**Background**

Fruit growers and tree nurseries move crates, soil and tools over wet grass, gravel and yard kerbs, where a wheeled cart sinks and a tractor is too wide. An operator with several such sites wants a tracked transport robot that follows a walking person and carries the load. It runs the machines itself and pays for their repairs.

**Goals**

- Carry 300 kg on an open bed, clear over at least 950 x 680 mm, loaded from either side at no more than 600 mm height.
- Follow at 1.25 m/s or more, and sense obstacles all round.
- Climb a 25% slope and a 120 mm kerb, fully loaded.
- Press on the ground with no more than 25 kPa on average.
- Work for three hours on firm, level ground with a full load.
- Stop from a button on the machine and from a distance.

**Constraints**

- Size: at most 1,450 mm long, 1,000 mm wide and 950 mm high, for gates and the transport van. Own mass: 250 kg.
- Supply: 48 V, with 3 kW for traction. Attachments need an outlet of 48 V, 25 A.
- One person changes the battery, which weighs no more than 20 kg.
- Protection to IP54. Mud, stones and wet leaves get into the running gear.
- The operator's own mechanics change wheels, bearings and tracks with hand tools. Wearing parts are standard sizes where possible.
- Volume: 200 a year, at a selling price of about EUR 18,000.
- The maker is a steel fabrication shop with its own lathes. Dedicated tooling may cost EUR 40,000 in all, and two fitters assemble the machines.

**Design reasoning**

**What the slope, the kerb and the mud ask for**

The targets give 550 kg loaded. My weight sum comes to 287 kg empty, so I calculate with 587 kg, or 5,760 N. A 25% slope takes 5,760 x 0.243 = 1,400 N. With 5% rolling drag added, the two tracks must pull 1,680 N.

For a knock against a kerb I take 3 g on the fitted equipment. Cargo sliding on the slope leans on an end frame with 300 x 9.81 x 0.2425 = 710 N.

**Low hull, open bed, cabinet behind**

Battery, motors and drivers sit in a hull between the tracks, where their weight is low. The bed lies above it, with its top at 510 mm. Control boards in the hull too would lie under the cargo, out of easy reach, and a cabinet under the bed would raise the loading height. They go into a cabinet 160 mm deep on the rear end frame.

The bed is welded from 30 mm steel box tube. Bolted aluminium profile would be lighter, but the price favours tube that the shop saws and welds itself. I take a compact 300 kg on the middle cross member, which has no feet. Between two lengthwise stringers 330 mm apart the moment is 2,940 x 330 / 4 = 243 N m, about 150 MPa at the vent hole, against 235 MPa yield. Each stringer takes 1,470 x 560 / 4 = 206 N m, about 140 MPa.

The sides fold down onto the tracks, so four switches sense the latch bolts, and the robot drives only with all four home.

**Six wheel stations on soft ground**

The tracks are bought rubber bands, 148 mm wide. The end road wheels stand 960 mm apart, so the mean pressure is 5,760 / (2 x 0.148 x 0.96) = 20 kPa.

Six fixed wheel stations a side would be simplest, but one stone would then lift a whole side. Sprung arms would need many more pivots and springs. The four middle stations therefore hang in pairs on rocking bogies that swing 8.9 degrees, about 15 mm at each wheel. The end stations are fixed.

Each station has two discs that straddle the track's guide lugs. A sealed double-row 3204 bearing in each takes the side thrust of a skid turn. A robot has 36 discs, so 7,200 a year pay for die-casting in two sizes, 140 and 130 mm. These are the only dies. Casting asks for even walls of about 4 mm and draft; only the hub's bore and its circlip groove are cut.

**Turning power through a corner**

Each track has its own 1,500 W motor, which also steers. Two motors 235 mm long, laid across the hull, would leave only 61 mm a side inside the stiffened walls for gearbox and bearings. They lie lengthwise and drive 25:1 right-angle gearboxes.

At 90% efficiency, 4.77 N m gives 107 N m at the sprocket, and the driver limits the peak to 300. The slope needs 1,680 / 2 x 0.1146 = 96 N m. The gearbox is rated at 180 N m, and 350 for starting. Twelve teeth of 60 mm pitch at 120 rpm make 1.44 m/s.

The sprocket overhangs, so track pull must not reach the gearbox. The shaft runs in two 6208 bearings in an aluminium housing turned from hollow bar, with both seats cut in one chucking. The sprocket is laser-cut C45, screwed to a keyed hub, so that it can be renewed alone.

**A stone between track and idler**

A rigid tensioner would pass a trapped stone's force straight to shaft and bearings. The idler gives way by 24 mm against a spring instead. Peak torque pulls each track with 300 / 0.1146 = 2,620 N. The top and rear runs together put 2,620 x 1.40 = 3.7 kN along the slider, so the spring is preloaded to 102 x 39 = 4.0 kN and stays still in normal driving. At peak torque that leaves only about 0.2 kN for the track's own tension.

At full recoil it has 6.4 kN. That is 4.6 kN in the track. Reversing at peak torque adds 2.6 kN in the front run, which makes about 10 kN on the sprocket. The outer drive bearing then carries 10 x 96.5 / 49 = 20 kN, slightly over the static rating of about 19 kN for a 6208. That stays open: before release the housing needs a stronger outer bearing. Less driver torque in reverse would not be enough, as the motor brakes, at 10 x 25 = 250 N m, load the front run almost as much in a forward stop.

**Meeting the kerb**

A 120 mm kerb edge meets the sloping front run 79 mm along it from the first wheel's tangent point. An unsupported band would be pushed in there. Two acetal shoes stand 3 mm behind it, outside the guide lugs, where the band has no holes. They cover the run from 55 to 161 mm.

**Steel hull, dry inside**

The hull is laser-cut 3 mm steel, folded and welded, with the track beams on two cross tubes that pass through its walls. An aluminium hull would save weight, but steel keeps material cost down and can be welded by any repair shop. The lid's foam seals on a one-piece rim, so it crosses no joint; spacers set it from 6 to 4.2 mm. Filtered fans blow over motors and drivers, and the air leaves past the braking resistors.

Downhill on the rated slope each track returns (1,400 - 280) x 1.44 / 2 = 800 W. About 650 W of this reaches an 800 W resistor when the battery is full.

**Battery, cables and following**

A 48 V, 40 Ah pack holds 1,920 Wh. Level driving takes 5,760 x 0.05 x 1.44 / 0.8 = 520 W, and I allow 50 W for electronics, so it lasts about 3.4 h. At 16 kg it slides out through a rear hatch and plugs itself in.

A bought tag locator on the front gives range and bearing, and eight ultrasonic probes watch all round. Their leads run mostly in slotted duct and inside the frame's tubes, clear of the cargo. One trunk cable joins hull and cabinet and unplugs at the lid. Two stop buttons and the remote stop act in series on one safety relay.

**Building it, and taking it apart**

The hull is welded with its track frames, reamed and coated. Before coating, the shop rounds the cut edges of all outer sheets to 0.5 mm, as hands pass them at every loading; that takes extra labour, and isn't in the model yet. Gearmotors, drive housings with their sprockets, and the air duct follow, then wheels, bogies and tensioners. The track goes on with the idler drawn in, and the side plates close the running gear. Electrics, battery, lid, bed, sides and cabinet come last.

Wheel axles are driven from outside by a hexagon socket, and the inner nut is only held. The track comes off once the side plate is off and the tension rod has drawn the idler in by 30 of its 40 mm. Changing a gearmotor is slow: track, drive housing, bed, rails, lid and driver tray all come off first. I accept that for a low, sealed hull.

**Check against the brief**

- Payload 300 kg: to be tested; a compact load in the middle of the bed gives about 150 MPa at rest. Loads near the edges, jolts and fatigue at the welds still have to be worked out.
- Clear bed of 950 x 680 mm: met, 1,090 x 764 mm between the latches' stop tabs. Loading height up to 600 mm: met from both sides, 510 mm, or 523 over the edge of an open side.
- Speed: met, 1.44 m/s against 1.25.
- Slope: to be tested for grip and tipping. The torque suffices at 5% drag, 96 of 107 N m rated; long climbs in mud draw on short-term torque.
- Kerb: to be tested.
- Ground pressure: met, 20 of 25 kPa.
- Three hours: to be tested; the sum gives 3.4 h from a full pack.
- Following, obstacle sensing and stopping: to be tested.
- Length and width: met as drawn, about 1,425 of 1,450 mm and 996 of 1,000.
- Height: met as drawn, 946 of 950 mm over frame and cabinet. In width and height, the drawings must keep welding tolerances within the 4 mm left. The spare cable gland sits in the cabinet's side wall, as on the roof it would reach 946 + 24 = 970 mm.
- Mass: missed, an estimated 287 kg, still to be weighed. The steel hull and bed are the price of cheap fabrication. Before release I need the buyer's answer: take the 37 kg too many, or pay for a hull and bed in aluminium? The steel track frames could then only be bolted on, not welded, and I have yet to work out whether that still saves 37 kg, and at what cost.
- 48 V and 3 kW: met, by two motors of 1,500 W. The 25 A outlet leaves the pack nothing to spare: with it on, the drives are held to 90 A, and 5 A for the electronics bring the sum to the pack's 120 A. Whether the outlet's fuse, also 25 A, carries that continuously isn't shown; its type and warming must be checked.
- Battery: met, 16 of 20 kg.
- IP54, and mud, stones and wet leaves in the running gear: to be tested.
- Repair with hand tools: to be tested; wheel and drive bearings are standard sizes.
- Price and tooling: not costed, which is due before release. Sawn tube, laser-cut sheet and only two wheel castings serve them.
- 200 a year with two fitters: not shown; the assembly hours have to be added up.

Two weak spots remain. Reversing at full torque with a stone in the track slightly overloads the outer drive bearing, and the boards' CAN plugs rely on the transceivers' own protection against static; the boards need suppressor diodes there. The model still has the hull and bed in steel.

design.py (build123d, millimetres) builds the pieces and their assembly, and ends with product, the parts list, where each made piece names the folder of its shop programs. Its other words: bodies: what moves as one, the first standing still; joins: how the copies of a body hold; joints: a tree, each at 0 in the pose drawn; stops: copies that meet at the end of a range; couples: gears, screws, belts and cables; rolls: how it runs on the floor; springs: their two ends; cables: drawn only; order: each copy with the way it comes from, and how far; show: about six seconds of the product at work; along: threaded on before the wire is fixed; carries: the load of its use; yearly: how many are made in a year; spec: the ratings, loads, sizes and flows of such a product; drives: what moves each axis; tools: tool points with their payload. Part 1 of 5:

FILE: design.py
"""Tracked follow-me carrier. x across to the right, y forward, z up; the cabinet is at the rear."""

import math
from collections import defaultdict

from build123d import *


CLEAR = {3: 3.4, 4: 4.5, 5: 5.5, 6: 6.6, 8: 9, 12: 13.5, 16: 17}  # clearance holes, by thread
WELD_GAP, VENT_DRILL, WIDE_M6 = 0.2, 5.5, 7  # WIDE_M6: clearance where a screw meets a weldment
RIVET, RIVET_HOLE = 4, 4.1
RIVET_NUT = {4: (6, 7, 0.5, 9, 0), 6: (9, 13, 1.5, 20, 1.5)}  # by thread: shank, head, its thickness, length as set, closed end
CLINCH = {4: (5.4, 7.9, 2), 6: (8.7, 11, 4)}  # by thread: shank, body, its height
POST_HOLES = {3: 4.2, 5: 7.1}  # for clinch standoffs, by thread

# Track
TRACK_X, TRACK_W, TRACK_PITCH, TRACK_LINKS = 404, 148, 60, 49
BAND, CORD, LUG_H = 9, 2.5, 13  # the cords lie CORD above the inner face; round the wheels their line is 49 x 60 long
TRACK_HOLE = (26, 30)
LUG_SWEEP = 42  # a lug's tip trails its root by this much
GUIDE_LUG_X, GUIDE_LUG = 17, (14, 24, 20)
TOP_RUN, BOTTOM_RUN = 355, BAND + LUG_H

# Sprocket
TEETH, SPROCKET_T, TOOTH_H, TOOTH_ROOT, TOOTH_TIP = 12, 15, 15, 26, 10
ROOT_R = TEETH * TRACK_PITCH / (2 * math.pi) - CORD
SPROCKET_Y, SPROCKET_Z = 584, TOP_RUN - ROOT_R

# Wheels. Widths called U run outward from the middle of a track.
ROAD_D, IDLER_D, WHEEL_W, WHEEL_U = 140, 130, 32, 62
WHEEL_WALL, RIM_FACE, SPOKES, SPOKE_W, WHEEL_DISH, WHEEL_DRAFT = 4, 9, 5, 11, 6, 1
WHEEL_BEARING, WHEEL_PRESS = (20, 47, 20.6), 0.028  # 3204-2RS: two rows at an angle, which take the side thrust of a skid turn
WHEEL_CLIP, HUB_NOSE = (49.5, 1.75, 4.4), 5  # DIN 472, 47: groove, thickness, width
NUT_U = 56
BEARING_U = NUT_U - WHEEL_BEARING[2]
ROAD_R = ROAD_D / 2 - 0.5  # under load the wheels sink into the rubber
ROAD_Z, ROAD_PITCH = BOTTOM_RUN + ROAD_R, 192
BOGIE_Y, BOGIE_Z, BOGIE_SWING = (266, -118), 160, 8.9
FRONT_WHEEL_Y, REAR_WHEEL_Y = BOGIE_Y[0] + 1.5 * ROAD_PITCH, BOGIE_Y[1] - 1.5 * ROAD_PITCH
IDLER_Y, IDLER_Z, IDLER_TRAVEL, RECOIL = -498, TOP_RUN - IDLER_D / 2, 40, 24  # the rod draws the idler in by its travel, a stone by its recoil
CARRIER_Y = (320, -185)
AXLE_D, AXLE_IN, AXLE_OUT, AXLE_THREAD = 19.98, 66.5, 94, (20, 1)  # 20 g6, M20 x 1
CENTRE_HOLE, CROSS_PIN, CROSS_PIN_U = 6, (3, 40), 86
AXLE_SOCKET, SOCKET_PILOT = (8, 10), (8.2, 14, 10)  # hexagon for the driver: flats, depth; its drilled hole: diameter, depth, mouth
STUB_END, STUB_CLIP, STUB_SPIGOT = 59.5, (19, 1.2, 2.6), (14, 3)  # STUB_CLIP: DIN 471, 20: groove, thickness, width
BOSS_D, SLEEVE_BORE, LOCK_NUT = 28, 20.5, (32, 10)
PIVOT_BOSS, PIVOT_HEAD = (36, 95), 12  # with its bushes the boss is 2 narrower than its fork
BUSH = (25, 28, 21.5, 35, 1.5)  # ISO 3547 flanged bush: bore, outside, length, flange, its thickness

# Track frame
BEAM, BEAM_WALL, BEAM_L, BEAM_Z = (100, 40), 3, 860, 201
BEAM_LOW, BEAM_TOP = BEAM_Z - BEAM[1] / 2, BEAM_Z + BEAM[1] / 2
CROSS_TUBE, CROSS_Y = (40, 40), (-190, 200)
FRAME_T, LUG_T, CAP_T, LOBE_R = 10, 6, 3, 23
STOP_BAR, STOP_BAR_Y = (90, 24), 58
GUIDE, GUIDE_WALL, GUIDE_CORNER, GUIDE_FRONT, GUIDE_POST_Y = (40, 40), 4, 2, -165, (-390, -230)  # EN 10219: the outer corners have a radius of two walls, the inner of one
COLLAR, COLLAR_PLAY, COLLAR_PILOT = (52, 28), 0.2, 31  # its square bore holds the idler's camber within 0.5 degrees
COLLAR_Y, NIPPLE_AT = IDLER_Y + IDLER_TRAVEL + BOSS_D / 2 + 2, 12  # its rear face; the grease nipple, from its front face
GUIDE_REAR = COLLAR_Y + COLLAR[1]
WIPER, WIPER_GRIP, GUIDE_PLUG_T, GUIDE_PLUG_Y = (46, 4), 0.4, 10, -195
SLIDER, SLIDER_CORNER, SLIDER_EYE, SLIDER_REAR, SLIDER_FRONT = 30, 3, 24, IDLER_Y - 25, -240
ROD_ENGAGED = 30  # as set; 10 of it take up the track's stretch
SLIDER_TAP = ROD_ENGAGED + IDLER_TRAVEL + 5  # the track's guide lugs pass over the idler when that is drawn in by 30
# The spring has 102 N/mm and 4 kN as fitted; peak torque puts 3.7 kN on the idler. Its two guides meet at 6.4 kN, when the wire has 760 MPa
SPRING_D, SPRING_WIRE, SPRING_COILS, SPRING_FREE, SPRING_L, ABUTMENT_Y = 56, 11, 16, 294, 255, 155
SEAT_T = 8
SPRING_GUIDE = (31, SEAT_T + (SPRING_L - RECOIL) / 2)
ROD_D, ROD_FRONT, ROD_NUT, JAM_NUT = 16, 210, (24, 14.8), (24, 8)
ROD_L = ROD_FRONT - SLIDER_FRONT + ROD_ENGAGED

# Step skid: places are along the track's front run from the first road wheel, and off its inner face
SKID_U, SKID_BOSS_D, SKID_BOSS_AT = 18, 20, (-12, 114)  # a cheek stands on each side of the sprocket
SKID_SHOE, SKID_AT, SKID_GAP = (110, 49, 25), 108, 3  # length, height, width; its middle; its sole off the track
SKID_RAMP, SKID_REBATE = (17, 10, 45), (7, 24)  # at each end: run, rise, radius; for the guide lugs: depth, height
SKID_SCREWS, SHOE_SLEEVE = [(SKID_AT + e * 20, 36) for e in (-1, 1)], (8.5, 6.6)  # steel sleeves in the shoe take the screws' load

# Side plate: corners (y, z, radius)
PLATE_U, PLATE_T, PLATE_PIN_HOLE = 70, 4, 21.5
PLATE_OUTLINE = [(350, 309, 4), (718, 309, 66), (590, 50, 22), (422, 50, 36), (402, 134, 12), (340, 131, 120), (268, 115, 20), (185, 140, 200), (75, 151, 400),
                 (-35, 135, 200), (-120, 115, 20), (-190, 135, 60), (-241, 135, 10), (-258, 56, 34), (-424, 56, 22), (-482, 263, 18), (-393, 263, 16), (-389, 310, 14),
                 (-208, 310, 4), (-204, 279, 12), (-168, 266, 30), (-76, 230, 8), (234, 230, 8), (305, 266, 30), (343, 279, 12)]
PLATE_SPARE_HOLES = [(640, 190), (478, 100), (220, 159), (-57, 159), (-312, 104), (-342, 297), (-357, 297), (-372, 297)]
PLATE_SPACERS, PLATE_POST, SPACER_D, SPACER_TAP = [(80, 197), (-415, 197)], (420, 277), 16, 12

# Drive; lengths along the shaft run outward from the housing's flange face
RATIO, GEAR_OFFSET, GEARBOX_W, GEARBOX_R, GEARBOX_NOSE = 25, 63, 110, 66, 105
FIRST_STAGE = (84, 44, 50)  # the case of the helical stage: width, drop to the hypoid pinion, length
MOTOR_FRAME, MOTOR_SPIGOT, MOTOR_CIRCLE, MOTOR_SHAFT, MOTOR_FLANGE, MOTOR_BODY, MOTOR_L = 110, 95, 130, (19, 40), 12, 165, 235  # 110 servo flange
DRIVE_BEARING, DRIVE_SEAL = (40, 80, 18), (40, 72, 10)  # 6208-2RS; DIN 3760 AS
DRIVE_BEARING_AT, SEAL_AT = (-7, 42), 62
HOUSING_D, HOUSING_L, HOUSING_FLANGE, HOUSING_SPIGOT, HOUSING_CIRCLE = 96, 72, (136, 10), (90, 14), 115
CIRCLIP = (83.5, 2.5, 7)  # DIN 472, 80
HOUSING_GASKET, SEALING_WASHER, DOUBLER_T, DOUBLER_REAR = 0.5, (14, 8.7, 1), 6, 490
SHAFT_IN, SHAFT_STEP, SHAFT_SHOULDER, SHAFT_OUT = -116, -9, 74, 117
SHAFT_GEAR_D, SHAFT_COLLAR_D, SHAFT_HUB_D = 30, 48, 35
GEAR_KEY, HUB_KEY = (8, 7, 70, -65, 4), (10, 8, 40, 95.5, 5)  # DIN 6885 A: width, height, length, middle, depth in the shaft
HUB_D, HUB_L, HUB_FLANGE, HUB_CIRCLE, END_WASHER = 56, 44, (100, 10), 80, (48, 6)

# Hull
HULL_X, HULL_REAR, HULL_T, HULL_LOW, HULL_TOP = 305, -520, 3, 160, 421
HULL_FRONT, NOSE_Z, NOSE_Y, NOSE_LAP = 672, 345, 545, 20
SILL_X, SILL_TOP, FLOOR_Z, FLOOR_REAR, RIM = 240, 174, 170, -486, 30
FLOOR_TOP, WALL_TOP = FLOOR_Z + HULL_T, HULL_TOP - HULL_T
HULL_INLET, HULL_OUTLET, DRAIN, M12_HOLE = (135, 285), (46, 217), (272, -300), 12.3
HATCH_TOP, HATCH_T, HATCH_GAP, HATCH_LAP, HATCH_LOCK_Z, HATCH_HINGE_X = 362, 2, 3, 14, 323, 150
HATCH_SEAL, HATCH_CAM, HATCH_KEY = (6, 4.2), (34, 26, 2, 10), 7  # seal: band, thickness; cam: length, width, its ramp's rise and run; square for a T-key
HATCH_Y, HATCH_AXIS_Y = HULL_REAR - HATCH_T, FLOOR_REAR - 2  # the hatch stands proud by its thickness, as its frame is flat and not joggled
STIFFENER_L, STIFFENER_Z, LOCK_FLATS, STUD_L = 430, 293, 20, 10
LOCK_RING, LOCK_GROOVE = (22, 1.5), (25.8, 1.2)  # O-ring under the hatch lock's head
LID_GAP, LID_T, LID_SEAL, LID_BAND, LID_FRONT = 4.2, 2, 6, 24, NOSE_Y - 19  # the rivet nuts' tall heads set the foam's squeeze, 30%
LID_Z, LID_TOP, LID_EDGE, LID_SPANS = HULL_TOP + LID_GAP, HULL_TOP + LID_GAP + LID_T, 17, 8
LID_ROWS = (HULL_REAR + LID_EDGE, LID_FRONT - LID_EDGE)
LID_SCREWS = [(s * (HULL_X - LID_EDGE), LID_ROWS[0] + k * (LID_ROWS[1] - LID_ROWS[0]) / LID_SPANS) for s in (-1, 1) for k in range(LID_SPANS + 1)]
LID_SCREWS += [(x, y) for x in (-163, -38, 38, 163) for y in LID_ROWS]
UPSTAND_H, COVER_POST, COVER_SKIRT, COVER_SEAL = 14.5, (12, 22), 17, (12, 8)  # the posts set the foam's squeeze on the upstand, 31%
FUSE_COVER, FUSE_COVER_Y, FUSE_COVER_LAP = (296, 246), -85, 28  # it lifts out through the bed
FUSE_OPENING = [size - 2 * FUSE_COVER_LAP for size in FUSE_COVER]
FUSE_COVER_SCREWS = [(i * (FUSE_COVER[0] - FUSE_COVER_LAP) / 2, FUSE_COVER_Y + j * (FUSE_COVER[1] - FUSE_COVER_LAP) / 2) for i in (-1, 0, 1) for j in (-1, 0, 1) if i or j]
TRUNK_SOCKET, TRUNK_D = (60, -380), 10
BEARER, BEARER_Y, BEARER_TOP, RAIL_BOSS, RAIL_BOSS_TAP = (40, 30), (-320, 440), 404, (52, 36), 15  # RAIL_BOSS: foot and neck
RAIL, RAIL_X, RAIL_Y, RAIL_SLOT, RAIL_LIP, RAIL_CORE = 40, 200, (-480, 550), 8.2, 4.3, 15  # 40 x 40 profile, slot 8
RAIL_Z = 450
PANEL_Z = 400
PANEL_X = {"antenna": -262, "socket 1": -205, "socket 2": -130, "power": -58, "stop": 10, "gauge": 110, "charge": 182, "module": 254}
GAUGE, CHARGE_PORT, CHARGE_SCREWS, CUT_OUT_Z = (56, 26), (22, 12), 34, PANEL_Z - 3  # panel cut-outs
SOCKET_FLANGE, SOCKET_SCREWS = (32, 3), 24

# Inside the hull
BATTERY, BATTERY_REAR, RUNNER, RUNNER_X, RUNNER_L = (360, 260, 150), -475, (20, 20), 130, 260
BATTERY_Z = FLOOR_TOP + RUNNER[1]
BATTERY_POST, BATTERY_SCREW_X, BATTERY_SCREW_Z = (26, 110), 203, (215, 265)
RUNNER_RAMP, BATTERY_PLAY, BATTERY_EDGE = 30, 1, 4
BATTERY_GUIDE, GUIDE_FLARE, BATTERY_SHOE, SHOE_Y = (250, 80), (9, 42), 30, -235  # guide: length, height; its flare: outward, length
TRAY, TRAY_T, TRAY_SCREW_X = (440, 430), 6, 200
TRAY_Y, TRAY_TOP = sum(CROSS_Y) / 2, BEAM_TOP + RIVET_NUT[6][2] + TRAY_T
EAR, EAR_T = 14, 3  # the screw ears of cased units
# length, width, height; then where each stands on the tray
DRIVER, CONTACTOR, FUSE, PRECHARGE, CONVERTER, BUSBAR, DOCK = (150, 120, 55), (60, 56, 64), (100, 40, 36), (70, 36, 26), (74, 74, 32), (90, 24, 22), (70, 40, 34)
JUNCTION, RECEIVER, BRANCH_FUSES, MODULE_RELAY, TERMINAL_H, SOCKET_EDGE = (130, 44, 24), (56, 40, 18), (110, 30, 30), (50, 36, 36), 8, 9
TRAY_UNITS = [("Servo driver", DRIVER, -110, 110), ("Servo driver", DRIVER, 110, 110), ("Contactor", CONTACTOR, -170, -40), ("Main fuse", FUSE, -70, -105),
              ("Precharge module", PRECHARGE, -165, 20), ("Converter", CONVERTER, 165, -40), ("Minus busbar", BUSBAR, 60, -70), ("Battery dock", DOCK, 0, -190),
              ("Fuse block", JUNCTION, 125, -150), ("Radio receiver", RECEIVER, 0, 15), ("Driver fuses", BRANCH_FUSES, -50, -35), ("Module relay", MODULE_RELAY, 170, -102)]
AIR_DUCT, AIR_DUCT_T, AIR_DUCT_FLANGE = (436, 180, 85), 1.5, 20  # length, and the width and height inside; it ends at the outlets
AIR_DUCT_Y = HULL_FRONT - HULL_T - 0.5 - AIR_DUCT[0] / 2
AIR_DUCT_SCREWS = (AIR_DUCT[1] + 23, AIR_DUCT[0] - 56)  # across and along
RESISTOR, RESISTOR_X, RESISTOR_POST = (400, 60, 30), 45, 20  # they hang from the duct's roof
RESISTOR_SCREWS, RESISTOR_Z = (RESISTOR[0] + EAR, 40), FLOOR_TOP + AIR_DUCT[2] + AIR_DUCT_T - RESISTOR_POST

# Bed, end frames and drop sides
TUBE, TUBE_WALL, THIN_WALL, BED_X, BED_REAR, BED_FRONT, BED_Z = 30, 2, 1.5, 415, -520, 630, 480
BED_Y, BED_L, BED_TOP = (BED_REAR + BED_FRONT) / 2, BED_FRONT - BED_REAR, BED_Z + TUBE
BED_PITCH, STRINGER_X, CROSS_L = (BED_L - TUBE) / 4, 165, 2 * (BED_X - TUBE)
FOOT, FOOT_SLOT_Y = (50, 85, 10), 38
TOP_Z, SHOULDER_Z, LEAN = 946, 800, 30
TOP_X = BED_X - (TOP_Z - SHOULDER_Z) * math.tan(math.radians(LEAN))
END_RAIL_Z, FRAME_HOLE_X, TOP_HOLE_X, RAIL_HOLE_X, MIDDLE_POST = (665, 761), 248, 58, 40, (25, 140)
RAIL_PILOT_X, POST_PILOT_Z, PILOT, LEAD_HOLE = 51, 56, 3.4, (32, 14)  # spare holes for modules; LEAD_HOLE: place, diameter
LEAD_INLET_X, LEAD_ASIDE, SIDE_LEAD_Y, LEAD_DRILL = -30, 7.5, 340, 7  # where the probes' leads pass through the tubes; LEAD_ASIDE: off a tube's middle
FRONT_PLATE, FRONT_PLATE_Z, FRONT_PROBE_X = (790, 110), sum(END_RAIL_Z) / 2, 113
SLOT_X, SLOT_PITCH, SLOTS, SLOT = 161, 29.5, 6, (71, 9)
TAG_MODULE, TAG_OUTLET = (120, 64, 30), (-37, 13, 10)  # on the front plate's outer face; its gland: across, off the plate, length
SIDE_L, SIDE_H, SIDE_Z, SIDE_POST_Y, SIDE_HINGE_Y, SIDE_OPEN = 1080, 230, 514, 205, 400, 158.5
HINGE_L, HINGE_LEAF, HINGE_T, HINGE_R, HINGE_HOLE, HINGE_PITCH = 65, 28, 2.5, 4, 17, 22
HINGE_Z = (BED_TOP + SIDE_Z) / 2
LATCH, LATCH_RIVETS, LATCH_BOLT, LATCH_Z, LATCH_THROW = (92, 24, 2), (42, 84), 8, 7, 13
KEEPER_T, KEEPER_HOLE, KEEPER_RIVET_Z, KEY_HOLE = 3, 9.5, (763, 775), 12  # KEY_HOLE: for a screw's head and its key
KEEPER_TAB, KEEPER_LOW = (20, 17), 40  # the tab that a shut side meets: length, height
STRIKE, STRIKE_ANGLE, BOLT_TIP, BOLT_REACH = (13, 14), 40, 2, 11  # the lip that the bolt's nose rides up: length, height
SWITCH, SWITCH_GAP, SWITCH_SCREWS, POST_SLOT = (8, 28), 1.5, (17, 27), (11, 31)  # in the post, under the bolt; POST_SLOT: width, between centres
SWITCH_TOP, SWITCH_COUNTERSINK = LATCH_BOLT / 2 + SWITCH_GAP, 6.72  # ISO 10642, M3
BOLT_Z = SIDE_Z + SIDE_H + LATCH_Z
PROBE_PLATE, PROBE_AT, PROBE_RIVETS, PLATE_THIN = (63, 62), (45, 44), ((12, 52), (53, 10)), 2
REAR_PROBE_CORNER, SIDE_PROBE_CORNER = (413, 486), (535, 518)  # from the middle, and height
DUCT, DUCT_WALL, DUCT_PITCH, DUCT_SLOT = (25, 33), 1.5, 14, 5
SIDE_DUCT, END_DUCT, POST_DUCT = (1080, (-480, -160, 160, 480)), (750, (-320, 0, 320)), (138, (-45, 45))  # length, rivets

# Cabinet
CABINET, CABINET_T, CABINET_RIM = (640, 160, 466), 1.5, 11.5
CABINET_Z, DOOR_Y = BED_Z + CABINET[2] / 2, BED_REAR - CABINET[1]
DOOR, DOOR_EDGE, DOOR_AXIS, DOOR_OPEN = (610, 436), 12, (-293, DOOR_Y + 7), 131
DOOR_HINGE_FOOT, DOOR_KNUCKLE, DOOR_PIN = (17.5, 5), (10, 12, 20), 5  # foot: its middle from the axis, thickness; knuckle: diameter, length, gap for the eye
DOOR_HINGE_Z, GUTTER_W, GUTTER_DEEP, GUTTER_LIP, DOOR_SEAL = 143, 55, 22, 16.5, (12, 6)
BUTTON_X, BUTTON_PITCH, BUTTON_HOLE, GLAND_HOLE = -190, 70, 22.3, 20.3
LOCK_X, LOCK, LOCK_KEY_Z, CAM, CAM_CRANK = 234, (28, 90), 26, (48, 18, 3, 7), 8
CAM_T = 4
VENT, VENT_Y, VENT_HOLE, FAN_SCREWS, FAN_T = (86, 10), -608, 76, 71.5, 25  # 80 mm fan
MODULE_GLAND_AT, MODULE_GLAND = (-548, 840), 25  # in the right wall: y and height
CABINET_DRAINS, CABINET_DRAIN_D = [(x, DOOR_Y + 13) for x in (-280, 280)], 5  # in the trough under the door
CABINET_SCREWS = [(x, z) for x in (-FRAME_HOLE_X, FRAME_HOLE_X) for z in (END_RAIL_Z[0], TOP_Z - TUBE / 2)]
TRUNK_GLAND, PROBE_GLANDS, PROBE_LEAD, PROBE_LEAD_PITCH = (TRUNK_SOCKET[0], -558), [(-150, -570), (150, -570)], 3, 5
SENSOR_GLAND, SENSOR_LEAD = (-60, -570), 3

# Inside the cabinet; places are across and up from its middle
BACK_PANEL, BACK_PANEL_T, BACK_PANEL_POSTS, POST_L = (470, 330), 2, (440, 300), 12
PANEL_Y = BED_REAR - POST_L - BACK_PANEL_T
MOTION_BOARD, MOTION_AT, FOLLOW_BOARD, FOLLOW_AT, BOARD_T, BOARD_EDGE, BOARD_POST = (130, 90), (-130, 90), (110, 80), (20, 90), 1.6, 5, 10
PLUG_EDGE, PLUG_ROW = 6, 20
SONAR, SONAR_AT = (110, 60, 25), (0, -10)
DIN_RAIL, DIN_Z, DIN_SCREW_X = (380, 35, 7.5), -105, 175  # EN 60715, 35 x 7.5


# Sketches and features that many pieces share
def tan(angle):
    return math.tan(math.radians(angle))


def rounded(corners, plane=Plane.XY):
    """A face through corners (u, v) or (u, v, radius)."""
    with BuildSketch(plane) as sketch:
        with BuildLine():
            FilletPolyline(*[c[:2] for c in corners], radius=[c[2] if len(c) > 2 else 0 for c in corners], close=True)
        make_face()
    return sketch.sketch


def folded(points, t, plane):
    """The section of a sheet that lies left of the line through points, bent at a radius of one thickness."""
    line = [Vector(p) for p in points]
    ways = [(b - a).normalized() for a, b in zip(line, line[1:])]
    right, left = [], []
    for point, before, after in zip(line, [ways[0], *ways], [*ways, ways[-1]]):
        turn = before.cross(after).Z
        across = point + Vector(-before.Y - after.Y, before.X + after.X) * (t / (1 + before.dot(after)))
        radii = (0, 0) if abs(turn) < 1e-9 else (2 * t, t) if turn > 0 else (t, 2 * t)
        right.append((point.X, point.Y, radii[0]))
        left.append((across.X, across.Y, radii[1]))
    return rounded(right + left[::-1], plane)


def turned(profile):
    """A round piece about z from its half section, (diameter, z) at each corner."""
    with BuildPart() as part:
        with BuildSketch(Plane.XZ):
            Polygon(*[(d / 2, z) for d, z in profile], align=None)
        revolve(axis=Axis.Z)
    return part.part


def ring_profile(outside, bore, length, edge=0.5):
    return [(bore + 2 * edge, 0), (outside - 2 * edge, 0), (outside, edge), (outside, length - edge), (outside - 2 * edge, length), (bore + 2 * edge, length),
            (bore, length - edge), (bore, edge)]


def circles(points, d, plane=Plane.XY):
    with BuildSketch(plane) as sketch:
        with Locations(*points):
            Circle(d / 2)
    return sketch.sketch


def on_circle(d, count, start=0, centre=(0, 0)):
    return [(centre[0] + d / 2 * math.cos(a), centre[1] + d / 2 * math.sin(a)) for a in (math.radians(start + 360 * k / count) for k in range(count))]


def grid(width, height, centre=(0, 0)):
    return [(centre[0] + i * width / 2, centre[1] + j * height / 2) for i in (-1, 1) for j in (-1, 1)]


def ears(size, x=0, y=0):
    return [(x + s * (size[0] + EAR) / 2, y) for s in (-1, 1)]


def board_holes(size, centre=(0, 0)):
    return grid(size[0] - 2 * BOARD_EDGE, size[1] - 2 * BOARD_EDGE, centre)


def board_plug(size, side, row):
    return side * (size[0] / 2 - PLUG_EDGE), row * PLUG_ROW


X, Y, Z = Vector(1, 0, 0), Vector(0, 1, 0), Vector(0, 0, 1)
LOW = (Align.CENTER, Align.CENTER, Align.MIN)
HIGH = (Align.CENTER, Align.CENTER, Align.MAX)


def tube(length, size=(TUBE, TUBE), wall=TUBE_WALL, mitres=(0, 0), holes=(), corner=1.5):
    """A box tube along x, length on its axis; corner: its outer radius, in walls. Mitres leave the top longer. holes: (x, wall's normal, d) or (x, normal, d, off the wall's middle)."""
    with BuildPart() as part:
        with BuildSketch(Plane.YZ):
            RectangleRounded(*size, corner * wall)
            RectangleRounded(size[0] - 2 * wall, size[1] - 2 * wall, (corner - 1) * wall, mode=Mode.SUBTRACT)
        extrude(amount=length / 2 + size[1], both=True)
        for end, mitre in zip((-1, 1), mitres):
            split(bisect_by=Plane((end * length / 2, 0, 0), z_dir=(-end, 0, tan(mitre))))
        for x, normal, d, *off in holes:
            with BuildSketch(Plane(X * x + (Y if normal.Z else Z) * sum(off), z_dir=normal)):
                Circle(d / 2)
            extrude(amount=max(size), mode=Mode.SUBTRACT)
    return part.part


# Track and wheels
def track_path():
    """The track's inner face round sprocket, idler and end wheels, from the top of the sprocket rearward: (y, z, radius, arrival angle, leaving angle) of each."""
    wheels = [(SPROCKET_Y, SPROCKET_Z, ROOT_R), (IDLER_Y, IDLER_Z, IDLER_D / 2), (REAR_WHEEL_Y, ROAD_Z, ROAD_R), (FRONT_WHEEL_Y, ROAD_Z, ROAD_R)]
    leave = [math.degrees(math.atan2(b[1] - a[1], b[0] - a[0]) - math.acos((a[2] - b[2]) / math.dist(a[:2], b[:2]))) for a, b in zip(wheels, wheels[1:] + wheels[:1])]
    return [(*wheel, leave[k - 1], leave[k - 1] + (leave[k] - leave[k - 1]) % 360) for k, wheel in enumerate(wheels)]


def track_line(height):
    """The closed line at a height above the track's inner face."""
    point = lambda w, a: Vector(0, w[0] + (w[2] + height) * math.cos(math.radians(a)), w[1] + (w[2] + height) * math.sin(math.radians(a)))
    path, edges = track_path(), []
    for a, b in zip(path, path[1:] + path[:1]):
        edges += [Edge.make_line(point(a, a[4]), point(b, b[3])), Edge.make_three_point_arc(point(b, b[3]), point(b, (b[3] + b[4]) / 2), point(b, b[4]))]
    return edges


def track_links(shift):
    """A frame on the cord line for each link, z outward and y the way it runs; shift in pitches from a sprocket hole."""
    edges, frames = track_line(CORD), []
    for k in range(TRACK_LINKS):
        run = (k - shift) % TRACK_LINKS / TRACK_LINKS * sum(e.length for e in edges)
        for edge in edges:
            if run <= edge.length:
                break
            run -= edge.length
        frames.append(Location(Plane(edge.position_at(run / edge.length), x_dir=X, z_dir=edge.tangent_at(run / edge.length).cross(X))))
    return frames


def make_track():
    face, half, root = BAND - CORD, TRACK_W / 2, TRACK_HOLE[0] / 2
    with BuildPart() as lug:
        with BuildSketch(Plane.XY.offset(1 - CORD)):
            Polygon((root - 8, LUG_SWEEP / 2 - 8), (half + 8, -LUG_SWEEP / 2 - 13), (half + 8, -LUG_SWEEP / 2 + 3), (root - 8, LUG_SWEEP / 2 + 20), align=None)
        extrude(amount=BAND + LUG_H - 1, taper=14)
        extrude(rounded([(root + 0.5, -CORD), (half - 0.5, -CORD), (half - 0.5, face + 9), (half - 10, face + LUG_H), (root + 3, face + LUG_H)], Plane.XZ), TRACK_PITCH, both=True, mode=Mode.INTERSECT)
        mirror(about=Plane.YZ)
        with Locations((0, LUG_SWEEP / 2, 0)):
            Box(2 * root + 8, 14, face + 6, align=LOW)
    with BuildPart() as guide:
        with BuildSketch(Plane.XY.offset(2 - CORD)):
            with Locations((-GUIDE_LUG_X, 0), (GUIDE_LUG_X, 0)):
                Rectangle(*GUIDE_LUG[:2])
        extrude(amount=-GUIDE_LUG[2] - 2, taper=10)
    with BuildPart() as part:
        extrude(Face(Wire(track_line(BAND))), half, both=True)
        chamfer(part.edges().group_by(Axis.X)[0] + part.edges().group_by(Axis.X)[-1], 3)
        extrude(Face(Wire(track_line(0))), half, both=True, mode=Mode.SUBTRACT)
        with Locations(*track_links(0)):
            Box(*TRACK_HOLE, 3 * BAND, mode=Mode.SUBTRACT)
        with Locations(*track_links(0.5 - LUG_SWEEP / 2 / TRACK_PITCH)):
            add(lug.part)
        with Locations(*track_links(0.5)):
            add(guide.part)
        Box(2 * TRACK_W, 2000, LUG_H, align=HIGH, mode=Mode.SUBTRACT)  # lugs flatten where they meet the ground
    return part.part


def wheel_sizes(d):
    """Rim radius, hub radius, the bearing's two faces and the hub's inner end; the rim's outer face is z = 0."""
    back = BEARING_U - WHEEL_U
    return d / 2, WHEEL_BEARING[1] / 2 + WHEEL_WALL, back + WHEEL_BEARING[2], back, back - 3


def wheel_windows(d):
    rim, hub, *_ = wheel_sizes(d)
    with BuildSketch(Plane.XY.offset(-WHEEL_DISH - WHEEL_WALL - 1)) as windows:
        Circle(rim - RIM_FACE - 0.4)
        Circle(hub + 3, mode=Mode.SUBTRACT)
        with PolarLocations(rim / 2, SPOKES):
            Rectangle(rim, SPOKE_W + 0.8, mode=Mode.SUBTRACT)
        fillet(windows.vertices(), 4)
    with BuildPart() as part:
        extrude(windows.sketch, WHEEL_DISH + WHEEL_WALL + 2, taper=-2)
    return part.part


def wheel_bore():
    """The lip that the bearing stops on, its tight seat, and the groove for its circlip."""
    _, _, front, back, end = wheel_sizes(0)
    seat, groove, clip, nose = WHEEL_BEARING[1] - WHEEL_PRESS, WHEEL_CLIP[0], front + WHEEL_CLIP[1] + 0.1, front + HUB_NOSE
    return [(seat - 6, end), (seat - 6, back), (seat, back), (seat, front), (groove, front), (groove, clip), (seat, clip), (seat, nose - 0.7), (seat + 1, nose)]


def wheel(d):
    rim, hub, front, back, end = wheel_sizes(d)
    wall, lean = WHEEL_WALL, tan(WHEEL_DRAFT)
    drop = (WHEEL_W - wall) * lean
    section = [(rim - 1, 0), (rim, -1.5), (rim, -wall), (rim - drop, -WHEEL_W), (rim - wall + drop, -WHEEL_W), (rim - wall, -wall, 2), (rim - RIM_FACE, -wall),
               (hub, -WHEEL_DISH - wall, 2), (hub - 0.5, end), *[(v / 2, z) for v, z in wheel_bore()], (hub - 0.2, front + HUB_NOSE), (hub, front, 1), (rim - RIM_FACE, 0)]
    with BuildPart() as part:
        revolve(rounded(section, Plane.XZ).rotate(Axis.Z, 180 / SPOKES), Axis.Z)
        with BuildPart(mode=Mode.PRIVATE) as rib:
            extrude(rounded([(-2, -2), (-1.4, end + 1), (1.4, end + 1), (2, -2)], Plane.YZ), rim)
            extrude(rounded([(hub - 2, -WHEEL_DISH - 2), (hub - 2, end), (rim - 2, end), (rim - 2, -2), (rim - RIM_FACE, -2)], Plane.XZ), wall, both=True, mode=Mode.INTERSECT)
        with PolarLocations(0, SPOKES):
            add(rib.part)
        fillet([edge for edge in part.edges(Select.NEW) if edge.bounding_box().max.Z > end + 1.5], 1)
        add(wheel_windows(d), mode=Mode.SUBTRACT)
    return part.part


def make_road_wheel():
    return wheel(ROAD_D)


def make_idler_wheel():
    return wheel(IDLER_D)


def centre_hole(z, way=1):
    return [(0, z - way * CENTRE_HOLE / 2 / tan(30)), (CENTRE_HOLE, z)]


def axle_end(z, way=1, d=AXLE_D):
    """A threaded end with its centre hole, from the axis outward."""
    return [*centre_hole(z, way), (d - 2, z), (d, z - way)]


def stub_profile(end):
    """Its spigot sits in a hole of the idler's guide."""
    foot, spigot = GUIDE[0] / 2, STUB_SPIGOT[0] - 0.1
    root = foot - STUB_SPIGOT[1]
    return [(0, root), (spigot - 1, root), (spigot, root + 0.5), (spigot, foot), (BOSS_D - 1, foot), (BOSS_D, foot + 0.5), (BOSS_D, BEARING_U - 0.5), (BOSS_D - 1, BEARING_U),
            (AXLE_D, BEARING_U), *end]


def headed_profile(head, shank, length):
    """A sleeve for an axle, its head on z = 0 and a lead-in on its shank."""
    bore = WHEEL_BEARING[0]
    return [(bore + 1, 0), (BOSS_D - 1, 0), (BOSS_D, 0.5), (BOSS_D, head), (shank, head), (shank, length - 1), (shank - 1, length), (bore + 1, length), (bore, length - 0.5), (bore, 0.5)]


def socket_end(z, d):
    """A threaded end, drilled for the hexagon socket, from the outside to the axis."""
    pilot, depth, mouth = SOCKET_PILOT
    return [(d, z - 1), (d - 2, z), (mouth, z), (pilot, z - (mouth - pilot) / 2 / tan(30)), (pilot, z - depth), (0, z - depth - pilot / 2 * tan(20))]


STUB_GROOVE = (NUT_U, NUT_U + STUB_CLIP[1] + 0.1)
OUTER_STUB_PROFILE = stub_profile(axle_end(AXLE_OUT)[::-1])
INNER_STUB_PROFILE = stub_profile([(AXLE_D, STUB_GROOVE[0]), *[(STUB_CLIP[0], u) for u in STUB_GROOVE], (AXLE_D, STUB_GROOVE[1]), (AXLE_D, STUB_END - 0.5), (AXLE_D - 1, STUB_END), (0, STUB_END)])
AXLE_PROFILE = [*axle_end(-AXLE_IN, -1), (AXLE_D, PLATE_U - 5), (AXLE_D - 0.06, PLATE_U - 4), *socket_end(AXLE_OUT, AXLE_D - 0.06)]
AXLE_BOSS_PROFILE = ring_profile(BOSS_D, WHEEL_BEARING[0], 2 * BEARING_U)
PIVOT_BOSS_PROFILE = ring_profile(PIVOT_BOSS[0], BUSH[1], PIVOT_BOSS[1])
PIVOT_SLEEVE_PROFILE = headed_profile(PIVOT_HEAD, BUSH[0] - 0.05, PLATE_U + BEAM[0] / 2)
OUTER_SLEEVE_PROFILE = ring_profile(BOSS_D, SLEEVE_BORE, PLATE_U - NUT_U)
IDLER_SLEEVE_PROFILE = headed_profile(BEARING_U - SLIDER / 2, SLIDER_EYE - 0.03, BEARING_U - 0.5)
SPRING_GUIDE_PROFILE = [(CLEAR[ROD_D], 0), (SPRING_D - 1, 0), (SPRING_D, 0.5), (SPRING_D, SEAT_T), (SPRING_GUIDE[0], SEAT_T), (SPRING_GUIDE[0], SPRING_GUIDE[1] - 4),
                        (SPRING_GUIDE[0] - 4, SPRING_GUIDE[1]), (CLEAR[ROD_D], SPRING_GUIDE[1])]


def make_axle():
    """Serves the wheels and the bogie pivots alike. It is driven from outside into the inner nut, which is only held."""
    with BuildPart() as part:
        add(turned(AXLE_PROFILE))
        with BuildSketch(Plane.XY.offset(AXLE_OUT)):
            RegularPolygon(AXLE_SOCKET[0] / 2, 6, major_radius=False)
        extrude(amount=-AXLE_SOCKET[1], mode=Mode.SUBTRACT)
        extrude(circles([(0, CROSS_PIN_U)], CROSS_PIN[0], Plane.YZ), AXLE_D, both=True, mode=Mode.SUBTRACT)
    return part.part


def make_outer_stub():
    return turned(OUTER_STUB_PROFILE)


def make_inner_stub():
    """A circlip keeps its wheel, so that it ends 7.5 further from the hull than a wheel is wide."""
    return turned(INNER_STUB_PROFILE)


def make_axle_boss():
    return turned(AXLE_BOSS_PROFILE)


def make_pivot_boss():
    return turned(PIVOT_BOSS_PROFILE)


def make_pivot_sleeve():
    """It slides in through the outer lug and is clamped against the inner one, whatever the fork's width; the rocker's bushes run on it."""
    return turned(PIVOT_SLEEVE_PROFILE)


def make_outer_sleeve():
    return turned(OUTER_SLEEVE_PROFILE)


def make_idler_sleeve():
    """Its shank is set in the slider's eye with retaining compound."""
    return turned(IDLER_SLEEVE_PROFILE)


def make_spring_guide():
    return turned(SPRING_GUIDE_PROFILE)


def make_recoil_spring():
    return turned([(SPRING_D - 2 * SPRING_WIRE, 0), (SPRING_D, 0), (SPRING_D, SPRING_L), (SPRING_D - 2 * SPRING_WIRE, SPRING_L)])


def frame_plate(corners, bosses):
    """A plate in the middle plane of a track, with holes for welded bosses: (y, z, diameter)."""
    with BuildPart() as part:
        extrude(rounded(corners, Plane.YZ), FRAME_T / 2, both=True)
        for y, z, d in bosses:
            extrude(circles([(y, z)], d + WELD_GAP, Plane.YZ), FRAME_T, both=True, mode=Mode.SUBTRACT)
    return part.part


def make_rocker():
    """About its pivot; its top edge meets the stop bars."""
    y, z = ROAD_PITCH / 2, ROAD_Z - BOGIE_Z
    half = [(y - 30, z - LOBE_R, 20), (y + LOBE_R + 12, z - LOBE_R, LOBE_R), (y - 8, 0, 12)]
    return frame_plate([(0, -38, 60), *half, *[(-u, v, r) for u, v, r in half[::-1]]], [(0, 0, PIVOT_BOSS[0]), (-y, z, BOSS_D), (y, z, BOSS_D)])


def front_run():
    """About the first road wheel's axle: x runs up the track's front run, and y off its inner face."""
    outward = Y.rotate(Axis.X, track_path()[3][4])
    return Plane(outward * ROAD_R, x_dir=X.cross(outward), z_dir=X)


def make_front_hanger():
    """About the axle; it hooks round the beam's end and passes under the sprocket's teeth."""
    end, low, boss = BEAM_L / 2 + CAP_T - FRONT_WHEEL_Y, BEAM_LOW - ROAD_Z, front_run().from_local_coords(SKID_BOSS_AT)
    corners = [(end - 65, low), (end, low), (end, low + 36), (end + 14, low + 36, 4), (end + 32, low - 22, 90), (-34, LOBE_R + 4, 90), (LOBE_R, LOBE_R - 4, 20),
               (LOBE_R, -LOBE_R - 2, 20), (-34, -LOBE_R - 2, 30), (end - 65, low - 14, 8)]
    return frame_plate(corners, [(0, 0, BOSS_D), (boss.Y, boss.Z, SKID_BOSS_D)])


def make_skid_boss():
    with BuildPart() as part:
        Cylinder(SKID_BOSS_D / 2, 2 * SKID_U)
        Hole(4)
    return part.part


def make_skid_cheek():
    """Its eye sits on the axle's boss, and one screw clocks it; it passes over the guide lugs, and comes off for the sprocket."""
    low, top, tip, tail, lobe = SKID_GAP + SKID_REBATE[1], SKID_GAP + SKID_SHOE[1], SKID_AT + 35, SKID_BOSS_AT[0] - 15, SKID_BOSS_AT[1] + 15
    corners = [(tail, ROAD_R - 23, 24), (45, low + 14, 60), (80, low, 20), (tip, low, 6), (tip, top, 6), (24, ROAD_R + 12, 40), (tail + 26, lobe, 14), (tail, lobe, 14)]
    with BuildPart() as part:
        extrude(rounded(corners), LUG_T / 2, both=True)
        for points, d in (([(0, ROAD_R)], BOSS_D + 0.3), ([SKID_BOSS_AT], CLEAR[8]), (SKID_SCREWS, 6)):
            with Locations(*points):
                Hole(d / 2)
    return part.part


def make_skid_shoe():
    """About the middle of its sole, its outer face on z = 0. A step presses the track onto it beside the guide lugs, where the wheels run and the band has no holes."""
    (length, height, width), (run, rise, radius) = SKID_SHOE, SKID_RAMP
    half = [(length / 2 - run, 0, radius), (length / 2, rise, 4), (length / 2 - 26, height, 6)]
    with BuildPart() as part:
        extrude(rounded(half + [(-u, v, r) for u, v, r in half[::-1]]), width, dir=-Z)
        with Locations((0, 0, -width)):
            Box(length, SKID_REBATE[1], SKID_REBATE[0], align=(Align.CENTER, Align.MIN, Align.MIN), mode=Mode.SUBTRACT)
        with Locations(*[(along - SKID_AT, off - SKID_GAP) for along, off in SKID_SCREWS]):
            Hole(SHOE_SLEEVE[0] / 2)
    return part.part


def make_rear_hanger():
    low = BEAM_LOW - ROAD_Z
    return frame_plate([(-LOBE_R, low), (-LOBE_R - 1, -LOBE_R - 1, LOBE_R - 1), (LOBE_R - 2, -LOBE_R - 1, LOBE_R - 1), (70, low)], [(0, 0, BOSS_D)])


def make_carrier_post():
    """About the front carrier's axle; its tail braces the spring's abutment."""
    foot, tail, nose = BEAM_TOP - IDLER_Z, ABUTMENT_Y + FRAME_T - CARRIER_Y[0], BEAM_L / 2 - CARRIER_Y[0]
    corners = [(tail, foot), (nose - 50, foot), (nose + 8, -24, 10), (nose + 8, 4, 10), (20, LOBE_R + 2, 30), (-LOBE_R - 2, LOBE_R + 2, 20), (-40, foot + 18, 15), (tail + 55, foot + 18, 15), (tail, -20)]
    return frame_plate(corners, [(0, 0, BOSS_D)])


def pivot_lug(bore):
    top = BEAM_TOP - 8 - BOGIE_Z
    with BuildPart() as part:
        extrude(rounded([(-36, top, 3), (-36, top - 30, 10), (-17, -22, 18), (17, -22, 18), (36, top - 30, 10), (36, top, 3)]), LUG_T)
        Hole(bore / 2)
    return part.part


def make_pivot_lug():
    return pivot_lug(WHEEL_BEARING[0])


def make_outer_lug():
    return pivot_lug(BUSH[0])


def make_abutment():
    foot = BEAM_TOP - IDLER_Z
    with BuildPart() as part:
        extrude(rounded([(-40, foot), (40, foot), (26, -24, 10), (26, 28, 15), (-26, 28, 15), (-26, -24, 10)]), FRAME_T)
        Hole(CLEAR[ROD_D] / 2)
    return part.part


def make_track_beam():
    return tube(BEAM_L, BEAM, BEAM_WALL, holes=[(0, -Z, VENT_DRILL)])


def make_stop_bar():
    with BuildPart() as part:
        with BuildSketch():
            RectangleRounded(*STOP_BAR, 3)
        extrude(amount=FRAME_T)
    return part.part


def make_beam_cap():
    with BuildPart() as part:
        with BuildSketch():
            RectangleRounded(*BEAM, 1.5 * BEAM_WALL)
        extrude(amount=CAP_T)
    return part.part


def make_cross_tube():
    return tube(2 * TRACK_X - BEAM[0], CROSS_TUBE, BEAM_WALL, holes=[(s * TRAY_SCREW_X, Z, RIVET_NUT[6][0]) for s in (-1, 1)])


def make_idler_guide():
    carrier = CARRIER_Y[1] - (GUIDE_FRONT + GUIDE_REAR) / 2
    return tube(GUIDE_FRONT - GUIDE_REAR, GUIDE, GUIDE_WALL, holes=[(carrier, wall, STUB_SPIGOT[0]) for wall in (-Y, Y)], corner=GUIDE_CORNER)


def collar_profile():
    """Its front face is z = 0; the wiper lies in its rear face."""
    (d, length), seat = COLLAR, WIPER[0] + 0.1
    return [(COLLAR_PILOT, 0), (d - 1, 0), (d, 0.5), (d, length - 0.5), (d - 1, length), (seat, length), (seat, length - WIPER[1]), (COLLAR_PILOT, length - WIPER[1])]


def make_guide_collar():
    """Welded to the guide on a square mandrel. What is left of the broach's pilot hole holds grease."""
    with BuildPart() as part:
        add(turned(collar_profile()))
        with BuildSketch():
            RectangleRounded(SLIDER + COLLAR_PLAY, SLIDER + COLLAR_PLAY, SLIDER_CORNER - 1)
        extrude(amount=COLLAR[1], mode=Mode.SUBTRACT)
        extrude(circles([(0, NIPPLE_AT)], 6, Plane.XZ), -COLLAR[0], mode=Mode.SUBTRACT)
    return part.part


def make_slider_wiper():
    with BuildPart() as part:
        with BuildSketch():
            Circle(WIPER[0] / 2)
            RectangleRounded(SLIDER - WIPER_GRIP, SLIDER - WIPER_GRIP, SLIDER_CORNER, mode=Mode.SUBTRACT)
        extrude(amount=WIPER[1])
    return part.part


def make_guide_plug():
    """It shuts the guide's front end round the rod."""
    side = GUIDE[0] - 2 * GUIDE_WALL + WIPER_GRIP
    with BuildPart() as part:
        with BuildSketch():
            RectangleRounded(side, side, GUIDE_WALL)
        extrude(amount=GUIDE_PLUG_T)
        Hole((ROD_D - WIPER_GRIP) / 2)
    return part.part


def make_guide_post():
    return tube(IDLER_Z - GUIDE[1] / 2 - BEAM_TOP, (TUBE, TUBE), BEAM_WALL, holes=[(0, Z, VENT_DRILL)])


def make_slider():
    """Along x from the idler's axle; the tension rod screws into its far end."""
    with BuildPart() as part:
        with BuildSketch(Plane.YZ.offset(SLIDER_REAR - IDLER_Y)):
            RectangleRounded(SLIDER, SLIDER, SLIDER_CORNER)
        extrude(amount=SLIDER_FRONT - SLIDER_REAR)
        extrude(circles([(0, 0)], SLIDER_EYE, Plane.XZ), SLIDER, both=True, mode=Mode.SUBTRACT)
        with Locations(Plane.YZ.offset(SLIDER_FRONT - IDLER_Y)):
            Hole(ROD_D / 2, SLIDER_TAP)
            Hole(ROD_D / 2 - 1, SLIDER_TAP + 6)
    return part.part


def spacer(length, d=SPACER_D):
    with BuildPart() as part:
        Cylinder(d / 2, length, align=HIGH)
        Hole(3, SPACER_TAP)
        Hole(2.5, SPACER_TAP + 3)
    return part.part


def make_plate_spacer():
    return spacer(PLATE_U - BEAM[0] / 2)


def make_plate_post():
    return spacer(PLATE_U - FRAME_T / 2)


PLATE_PINS = [(FRONT_WHEEL_Y, ROAD_Z), (REAR_WHEEL_Y, ROAD_Z), *[(y, BOGIE_Z) for y in BOGIE_Y]]

def make_side_plate():
    with BuildPart() as part:
        extrude(rounded(PLATE_OUTLINE, Plane.YZ), PLATE_T / 2, both=True)
        for points, d in ((PLATE_PINS, PLATE_PIN_HOLE), (PLATE_SPARE_HOLES + PLATE_SPACERS + [PLATE_POST], WIDE_M6)):
            extrude(circles(points, d, Plane.YZ), PLATE_T, both=True, mode=Mode.SUBTRACT)
    return part.part


# Drive
SHAFT_COLLAR = (DRIVE_BEARING_AT[0] + DRIVE_BEARING[2], DRIVE_BEARING_AT[1])
SHAFT_SEATS = (SHAFT_GEAR_D - 0.02, DRIVE_BEARING[0] + 0.01, SHAFT_HUB_D - 0.02)  # 30 g6, 40 k6, 35 g6


def shaft_profile():
    (a, b), (gear, seat, hub) = SHAFT_COLLAR, SHAFT_SEATS
    return [*centre_hole(SHAFT_IN, -1), (gear - 2, SHAFT_IN), (gear, SHAFT_IN + 1), (gear, SHAFT_STEP), (seat - 2, SHAFT_STEP), (seat, SHAFT_STEP + 1), (seat, a), (SHAFT_COLLAR_D, a), (SHAFT_COLLAR_D, b),
            (seat, b), (seat, SHAFT_SHOULDER - 1.5), (seat - 1.5, SHAFT_SHOULDER), (hub, SHAFT_SHOULDER), (hub, SHAFT_OUT - 1), (hub - 2, SHAFT_OUT),
            (14, SHAFT_OUT), (12, SHAFT_OUT - 1 / tan(30)), (12, SHAFT_OUT - 28), (10.2, SHAFT_OUT - 28), (10.2, SHAFT_OUT - 34), (0, SHAFT_OUT - 37)]


def housing_profile():
    (spigot, long), (flange, thick), bore, seal = HOUSING_SPIGOT, HOUSING_FLANGE, DRIVE_BEARING[1], DRIVE_SEAL[1]
    clip, floor = DRIVE_BEARING_AT[0], DRIVE_BEARING_AT[1] + DRIVE_BEARING[2]
    return [(bore + 2, -long), (spigot - 1.05, -long), (spigot - 0.05, 0.5 - long), (spigot - 0.05, 0), (flange, 0), (flange, thick - 1), (flange - 2, thick), (HOUSING_D, thick),
            (HOUSING_D, HOUSING_L - 2), (HOUSING_D - 4, HOUSING_L), (seal + 1.5, HOUSING_L), (seal, HOUSING_L - 1.5), (seal, floor), (bore, floor),
            (bore, clip), (CIRCLIP[0], clip), (CIRCLIP[0], clip - CIRCLIP[1] - 0.15), (bore, clip - CIRCLIP[1] - 0.15), (bore, 1 - long)]


HOUSING_X = HULL_X + HOUSING_GASKET
HUB_FACE = TRACK_X - SPROCKET_T / 2 - HOUSING_X - SHAFT_SHOULDER
HUB_PROFILE = [(SHAFT_HUB_D + 1, 0), (HUB_D - 2, 0), (HUB_D, 1), (HUB_D, HUB_FACE - HUB_FLANGE[1]), (HUB_FLANGE[0], HUB_FACE - HUB_FLANGE[1]), (HUB_FLANGE[0], HUB_FACE),
               (HUB_D - 0.1, HUB_FACE), (HUB_D - 0.1, HUB_L - 1), (HUB_D - 2, HUB_L), (SHAFT_HUB_D + 1, HUB_L), (SHAFT_HUB_D, HUB_L - 0.5), (SHAFT_HUB_D, 0.5)]
HUB_KEYWAY = SHAFT_HUB_D / 2 + 3.3
SHAFT_KEYS = [(GEAR_KEY, SHAFT_GEAR_D), (HUB_KEY, SHAFT_HUB_D)]


def make_drive_shaft():
    with BuildPart() as part:
        add(turned(shaft_profile()))
        for (width, _, length, middle, depth), d in SHAFT_KEYS:
            with BuildSketch(Plane((d / 2 - depth, 0, middle), x_dir=Z, z_dir=X)):
                SlotOverall(length, width)
            extrude(amount=depth + 1, mode=Mode.SUBTRACT)
    return part.part


def make_drive_housing():
    with BuildPart() as part:
        add(turned(housing_profile()))
        extrude(circles(on_circle(HOUSING_CIRCLE, 6, 30), CLEAR[8]), HOUSING_FLANGE[1], mode=Mode.SUBTRACT)
    return part.part


def make_housing_gasket():
    with BuildPart() as part:
        Cylinder(HOUSING_FLANGE[0] / 2, HOUSING_GASKET, align=LOW)
        Hole(HOUSING_SPIGOT[0] / 2 + 0.25)
        with Locations(*on_circle(HOUSING_CIRCLE, 6, 30)):
            Hole(CLEAR[8] / 2)
    return part.part


def make_sprocket_hub():
    with BuildPart() as part:
        add(turned(HUB_PROFILE))
        Box(HUB_KEYWAY, HUB_KEY[0], HUB_L, align=(Align.MIN, Align.CENTER, Align.MIN), mode=Mode.SUBTRACT)
        extrude(circles(on_circle(HUB_CIRCLE, 6, 30), 8), HUB_FACE, mode=Mode.SUBTRACT)
    return part.part


def make_sprocket():
    tooth = [(ROOT_R - 4, -TOOTH_ROOT / 2 - 1), (ROOT_R + TOOTH_H / 2, -TOOTH_ROOT / 2 + 3, 14), (ROOT_R + TOOTH_H, -TOOTH_TIP / 2, 3)]
    with BuildPart() as part:
        with BuildSketch() as wheel_face:
            Circle(ROOT_R)
            with PolarLocations(0, TEETH):
                add(rounded(tooth + [(c[0], -c[1], *c[2:]) for c in tooth[::-1]]))
            fillet([v for v in wheel_face.vertices() if abs(math.hypot(v.X, v.Y) - ROOT_R) < 0.01 and v.Y ** 2 > 1], 3)
            with PolarLocations(74, 6):
                Circle(22, mode=Mode.SUBTRACT)
        extrude(amount=SPROCKET_T)
        Hole(HUB_D / 2 + 0.1)
        with Locations(*on_circle(HUB_CIRCLE, 6, 30)):
            Hole(CLEAR[8] / 2)
    return part.part


def make_end_washer():
    with BuildPart() as part:
        Cylinder(END_WASHER[0] / 2, END_WASHER[1], align=LOW)
        Hole(CLEAR[12] / 2)
    return part.part


# Hull
def hull_outline():
    """The inside of rear wall, rim and nose, seen from the side."""
    t, rear, lap = HULL_T, HULL_REAR + HULL_T, NOSE_Y - NOSE_LAP
    slope = math.degrees(math.atan2(WALL_TOP - NOSE_Z, HULL_FRONT - NOSE_Y))
    return [(rear, HULL_LOW), (HULL_FRONT - t, HULL_LOW), (HULL_FRONT - t, NOSE_Z - t * tan(45 - slope / 2), t), (NOSE_Y - t * tan(slope / 2), WALL_TOP - t, t),
            (lap, WALL_TOP - t), (lap, WALL_TOP), (rear, WALL_TOP)]


def housing_holes(plane):
    with BuildSketch(plane) as holes:
        with Locations((SPROCKET_Y, SPROCKET_Z)):
            Circle(HOUSING_SPIGOT[0] / 2 + 0.25)
            with PolarLocations(HOUSING_CIRCLE / 2, 6):
                Circle(CLEAR[8] / 2)
    return holes.sketch


def make_doubler():
    """It takes the sprocket's overhung pull into the nose and the folds of the hull's side."""
    front, low, top = HULL_FRONT - HULL_T, HULL_LOW + 2 * HULL_T + 1, WALL_TOP - HULL_T - 1
    with BuildPart() as part:
        extrude(rounded([(DOUBLER_REAR, low, 5), (front, low, 3), (front, NOSE_Z - HULL_T, 5), (NOSE_Y - HULL_T, top, 5), (DOUBLER_REAR, top, 5)], Plane.YZ), DOUBLER_T / 2, both=True)
        extrude(housing_holes(Plane.YZ), DOUBLER_T, both=True, mode=Mode.SUBTRACT)
    return part.part


def hull_side(side):
    with BuildPart() as part:
        lower = [(SILL_X, SILL_TOP), (SILL_X, HULL_LOW), (HULL_X, HULL_LOW), (HULL_X, HULL_TOP)]
        extrude(folded(lower, HULL_T, Plane.XZ), HULL_FRONT, both=True)
        extrude(rounded(hull_outline(), Plane.YZ), HULL_X, dir=X, mode=Mode.INTERSECT)
        extrude(housing_holes(Plane.YZ.offset(HULL_X)), -HULL_T, mode=Mode.SUBTRACT)
        with BuildSketch(Plane.YZ.offset(HULL_X)):
            with Locations(*[(y, BEAM_Z) for y in CROSS_Y]):
                RectangleRounded(CROSS_TUBE[0] + 0.4, CROSS_TUBE[1] + 0.4, 1.5 * BEAM_WALL)
        extrude(amount=-HULL_T, mode=Mode.SUBTRACT)
        extrude(circles([DRAIN], M12_HOLE, Plane.XY.offset(HULL_LOW)), HULL_T, mode=Mode.SUBTRACT)
        if side < 0:
            mirror(about=Plane.YZ, mode=Mode.REPLACE)
    return part.part


def make_left_hull_side():
    return hull_side(-1)


def make_right_hull_side():
    return hull_side(1)


def make_hull_nose():
    with BuildPart() as part:
        extrude(folded([(HULL_FRONT, HULL_LOW), (HULL_FRONT, NOSE_Z), (NOSE_Y, WALL_TOP), (NOSE_Y - NOSE_LAP, WALL_TOP)], HULL_T, Plane.YZ), HULL_X, both=True)
        with Locations((0, HULL_FRONT, HULL_LOW)):
            Box(2 * SILL_X, 4 * HULL_T, FLOOR_Z - HULL_LOW, align=LOW, mode=Mode.SUBTRACT)
        with BuildSketch(Plane.XZ.offset(-HULL_FRONT)):
            with Locations(*[(s * x, z) for s in (-1, 1) for x, z in (HULL_INLET, HULL_OUTLET)]):
                Circle(VENT_HOLE / 2)
                with GridLocations(FAN_SCREWS, FAN_SCREWS, 2, 2):
                    Circle(CLEAR[4] / 2)
        extrude(amount=HULL_T, mode=Mode.SUBTRACT)
    return part.part


def make_hull_rim():
    """One flat ring, welded all round on the walls: the lid's seal crosses no joint."""
    front, inside = NOSE_Y - 2, LID_FRONT - RIM
    with BuildPart() as part:
        extrude(rounded([(-HULL_X, HULL_REAR), (HULL_X, HULL_REAR), (HULL_X, front), (-HULL_X, front)]), HULL_T)
        with BuildSketch():
            with Locations((0, (HULL_REAR + LID_FRONT) / 2)):
                RectangleRounded(2 * (HULL_X - RIM), inside - HULL_REAR - RIM, 10)
        extrude(amount=HULL_T, mode=Mode.SUBTRACT)
        with Locations(*LID_SCREWS):
            Hole(RIVET_NUT[6][0] / 2)
    return part.part


PANEL_HOLES = {"antenna": M12_HOLE, "socket 1": 16.3, "socket 2": 16.3, "power": BUTTON_HOLE, "stop": BUTTON_HOLE, "module": BUTTON_HOLE}
MODULE_SCREWS = grid(SOCKET_SCREWS, SOCKET_SCREWS, (PANEL_X["module"], PANEL_Z))


def make_rear_wall():
    with BuildPart() as part:
        with Locations((0, HULL_REAR, HULL_LOW)):
            Box(2 * HULL_X, HULL_T, WALL_TOP - HULL_LOW, align=(Align.CENTER, Align.MIN, Align.MIN))
        with BuildSketch(Plane.XZ.offset(-HULL_REAR)):
            with Locations((0, HATCH_TOP)):
                RectangleRounded(2 * SILL_X, HATCH_TOP, 3, align=(Align.CENTER, Align.MAX))
            for name, d in PANEL_HOLES.items():
                with Locations((PANEL_X[name], PANEL_Z)):
                    Circle(d / 2)
            for name, size in (("gauge", GAUGE), ("charge", CHARGE_PORT)):
                with Locations((PANEL_X[name], CUT_OUT_Z)):
                    Rectangle(*size)
            with Locations(*[(PANEL_X["charge"] + s * CHARGE_SCREWS / 2, CUT_OUT_Z) for s in (-1, 1)], *MODULE_SCREWS):
                Circle(1.5)
        extrude(amount=-HULL_T, mode=Mode.SUBTRACT)
    return part.part


def hinge_screws(middle):
    return [middle + k * HINGE_PITCH for k in (-1, 0, 1)]


HATCH_STUD_X = hinge_screws(-HATCH_HINGE_X) + hinge_screws(HATCH_HINGE_X)
AIR_DUCT_HOLES = grid(*AIR_DUCT_SCREWS, (0, AIR_DUCT_Y))
RESISTOR_POSTS = [p for s in (-1, 1) for p in grid(*RESISTOR_SCREWS[::-1], (s * RESISTOR_X, AIR_DUCT_Y))]


def make_hull_floor():
    with BuildPart() as part:
        extrude(rounded([(-SILL_X, FLOOR_REAR), (SILL_X, FLOOR_REAR), (SILL_X, HULL_FRONT - HULL_T), (-SILL_X, HULL_FRONT - HULL_T)]), HULL_T)
        with Locations(*[(x, HATCH_AXIS_Y + HINGE_HOLE) for x in HATCH_STUD_X]):
            Hole(2)
        with Locations(*AIR_DUCT_HOLES):
            Hole(CLEAR[4] / 2)
    return part.part


def make_air_duct():
    """All of the hull's air leaves through it, past the brake resistors; bare, it also screens their heat from motors and battery."""
    length, width, height = AIR_DUCT
    half = [(width / 2, height), (width / 2, 0), (width / 2 + AIR_DUCT_FLANGE, 0)]
    with BuildPart() as part:
        extrude(folded([(-u, v) for u, v in half[::-1]] + half, AIR_DUCT_T, Plane.XZ.offset(-AIR_DUCT_Y)), length / 2, both=True)
        for points, d in ((AIR_DUCT_HOLES, CLINCH[4][0]), (RESISTOR_POSTS, POST_HOLES[5])):
            extrude(circles(points, d), 2 * height, mode=Mode.SUBTRACT)
    return part.part


HATCH_OPENING = (2 * (SILL_X - HATCH_LAP), BATTERY_Z, HATCH_TOP - HATCH_LAP)  # width, sill (level with the runners), head
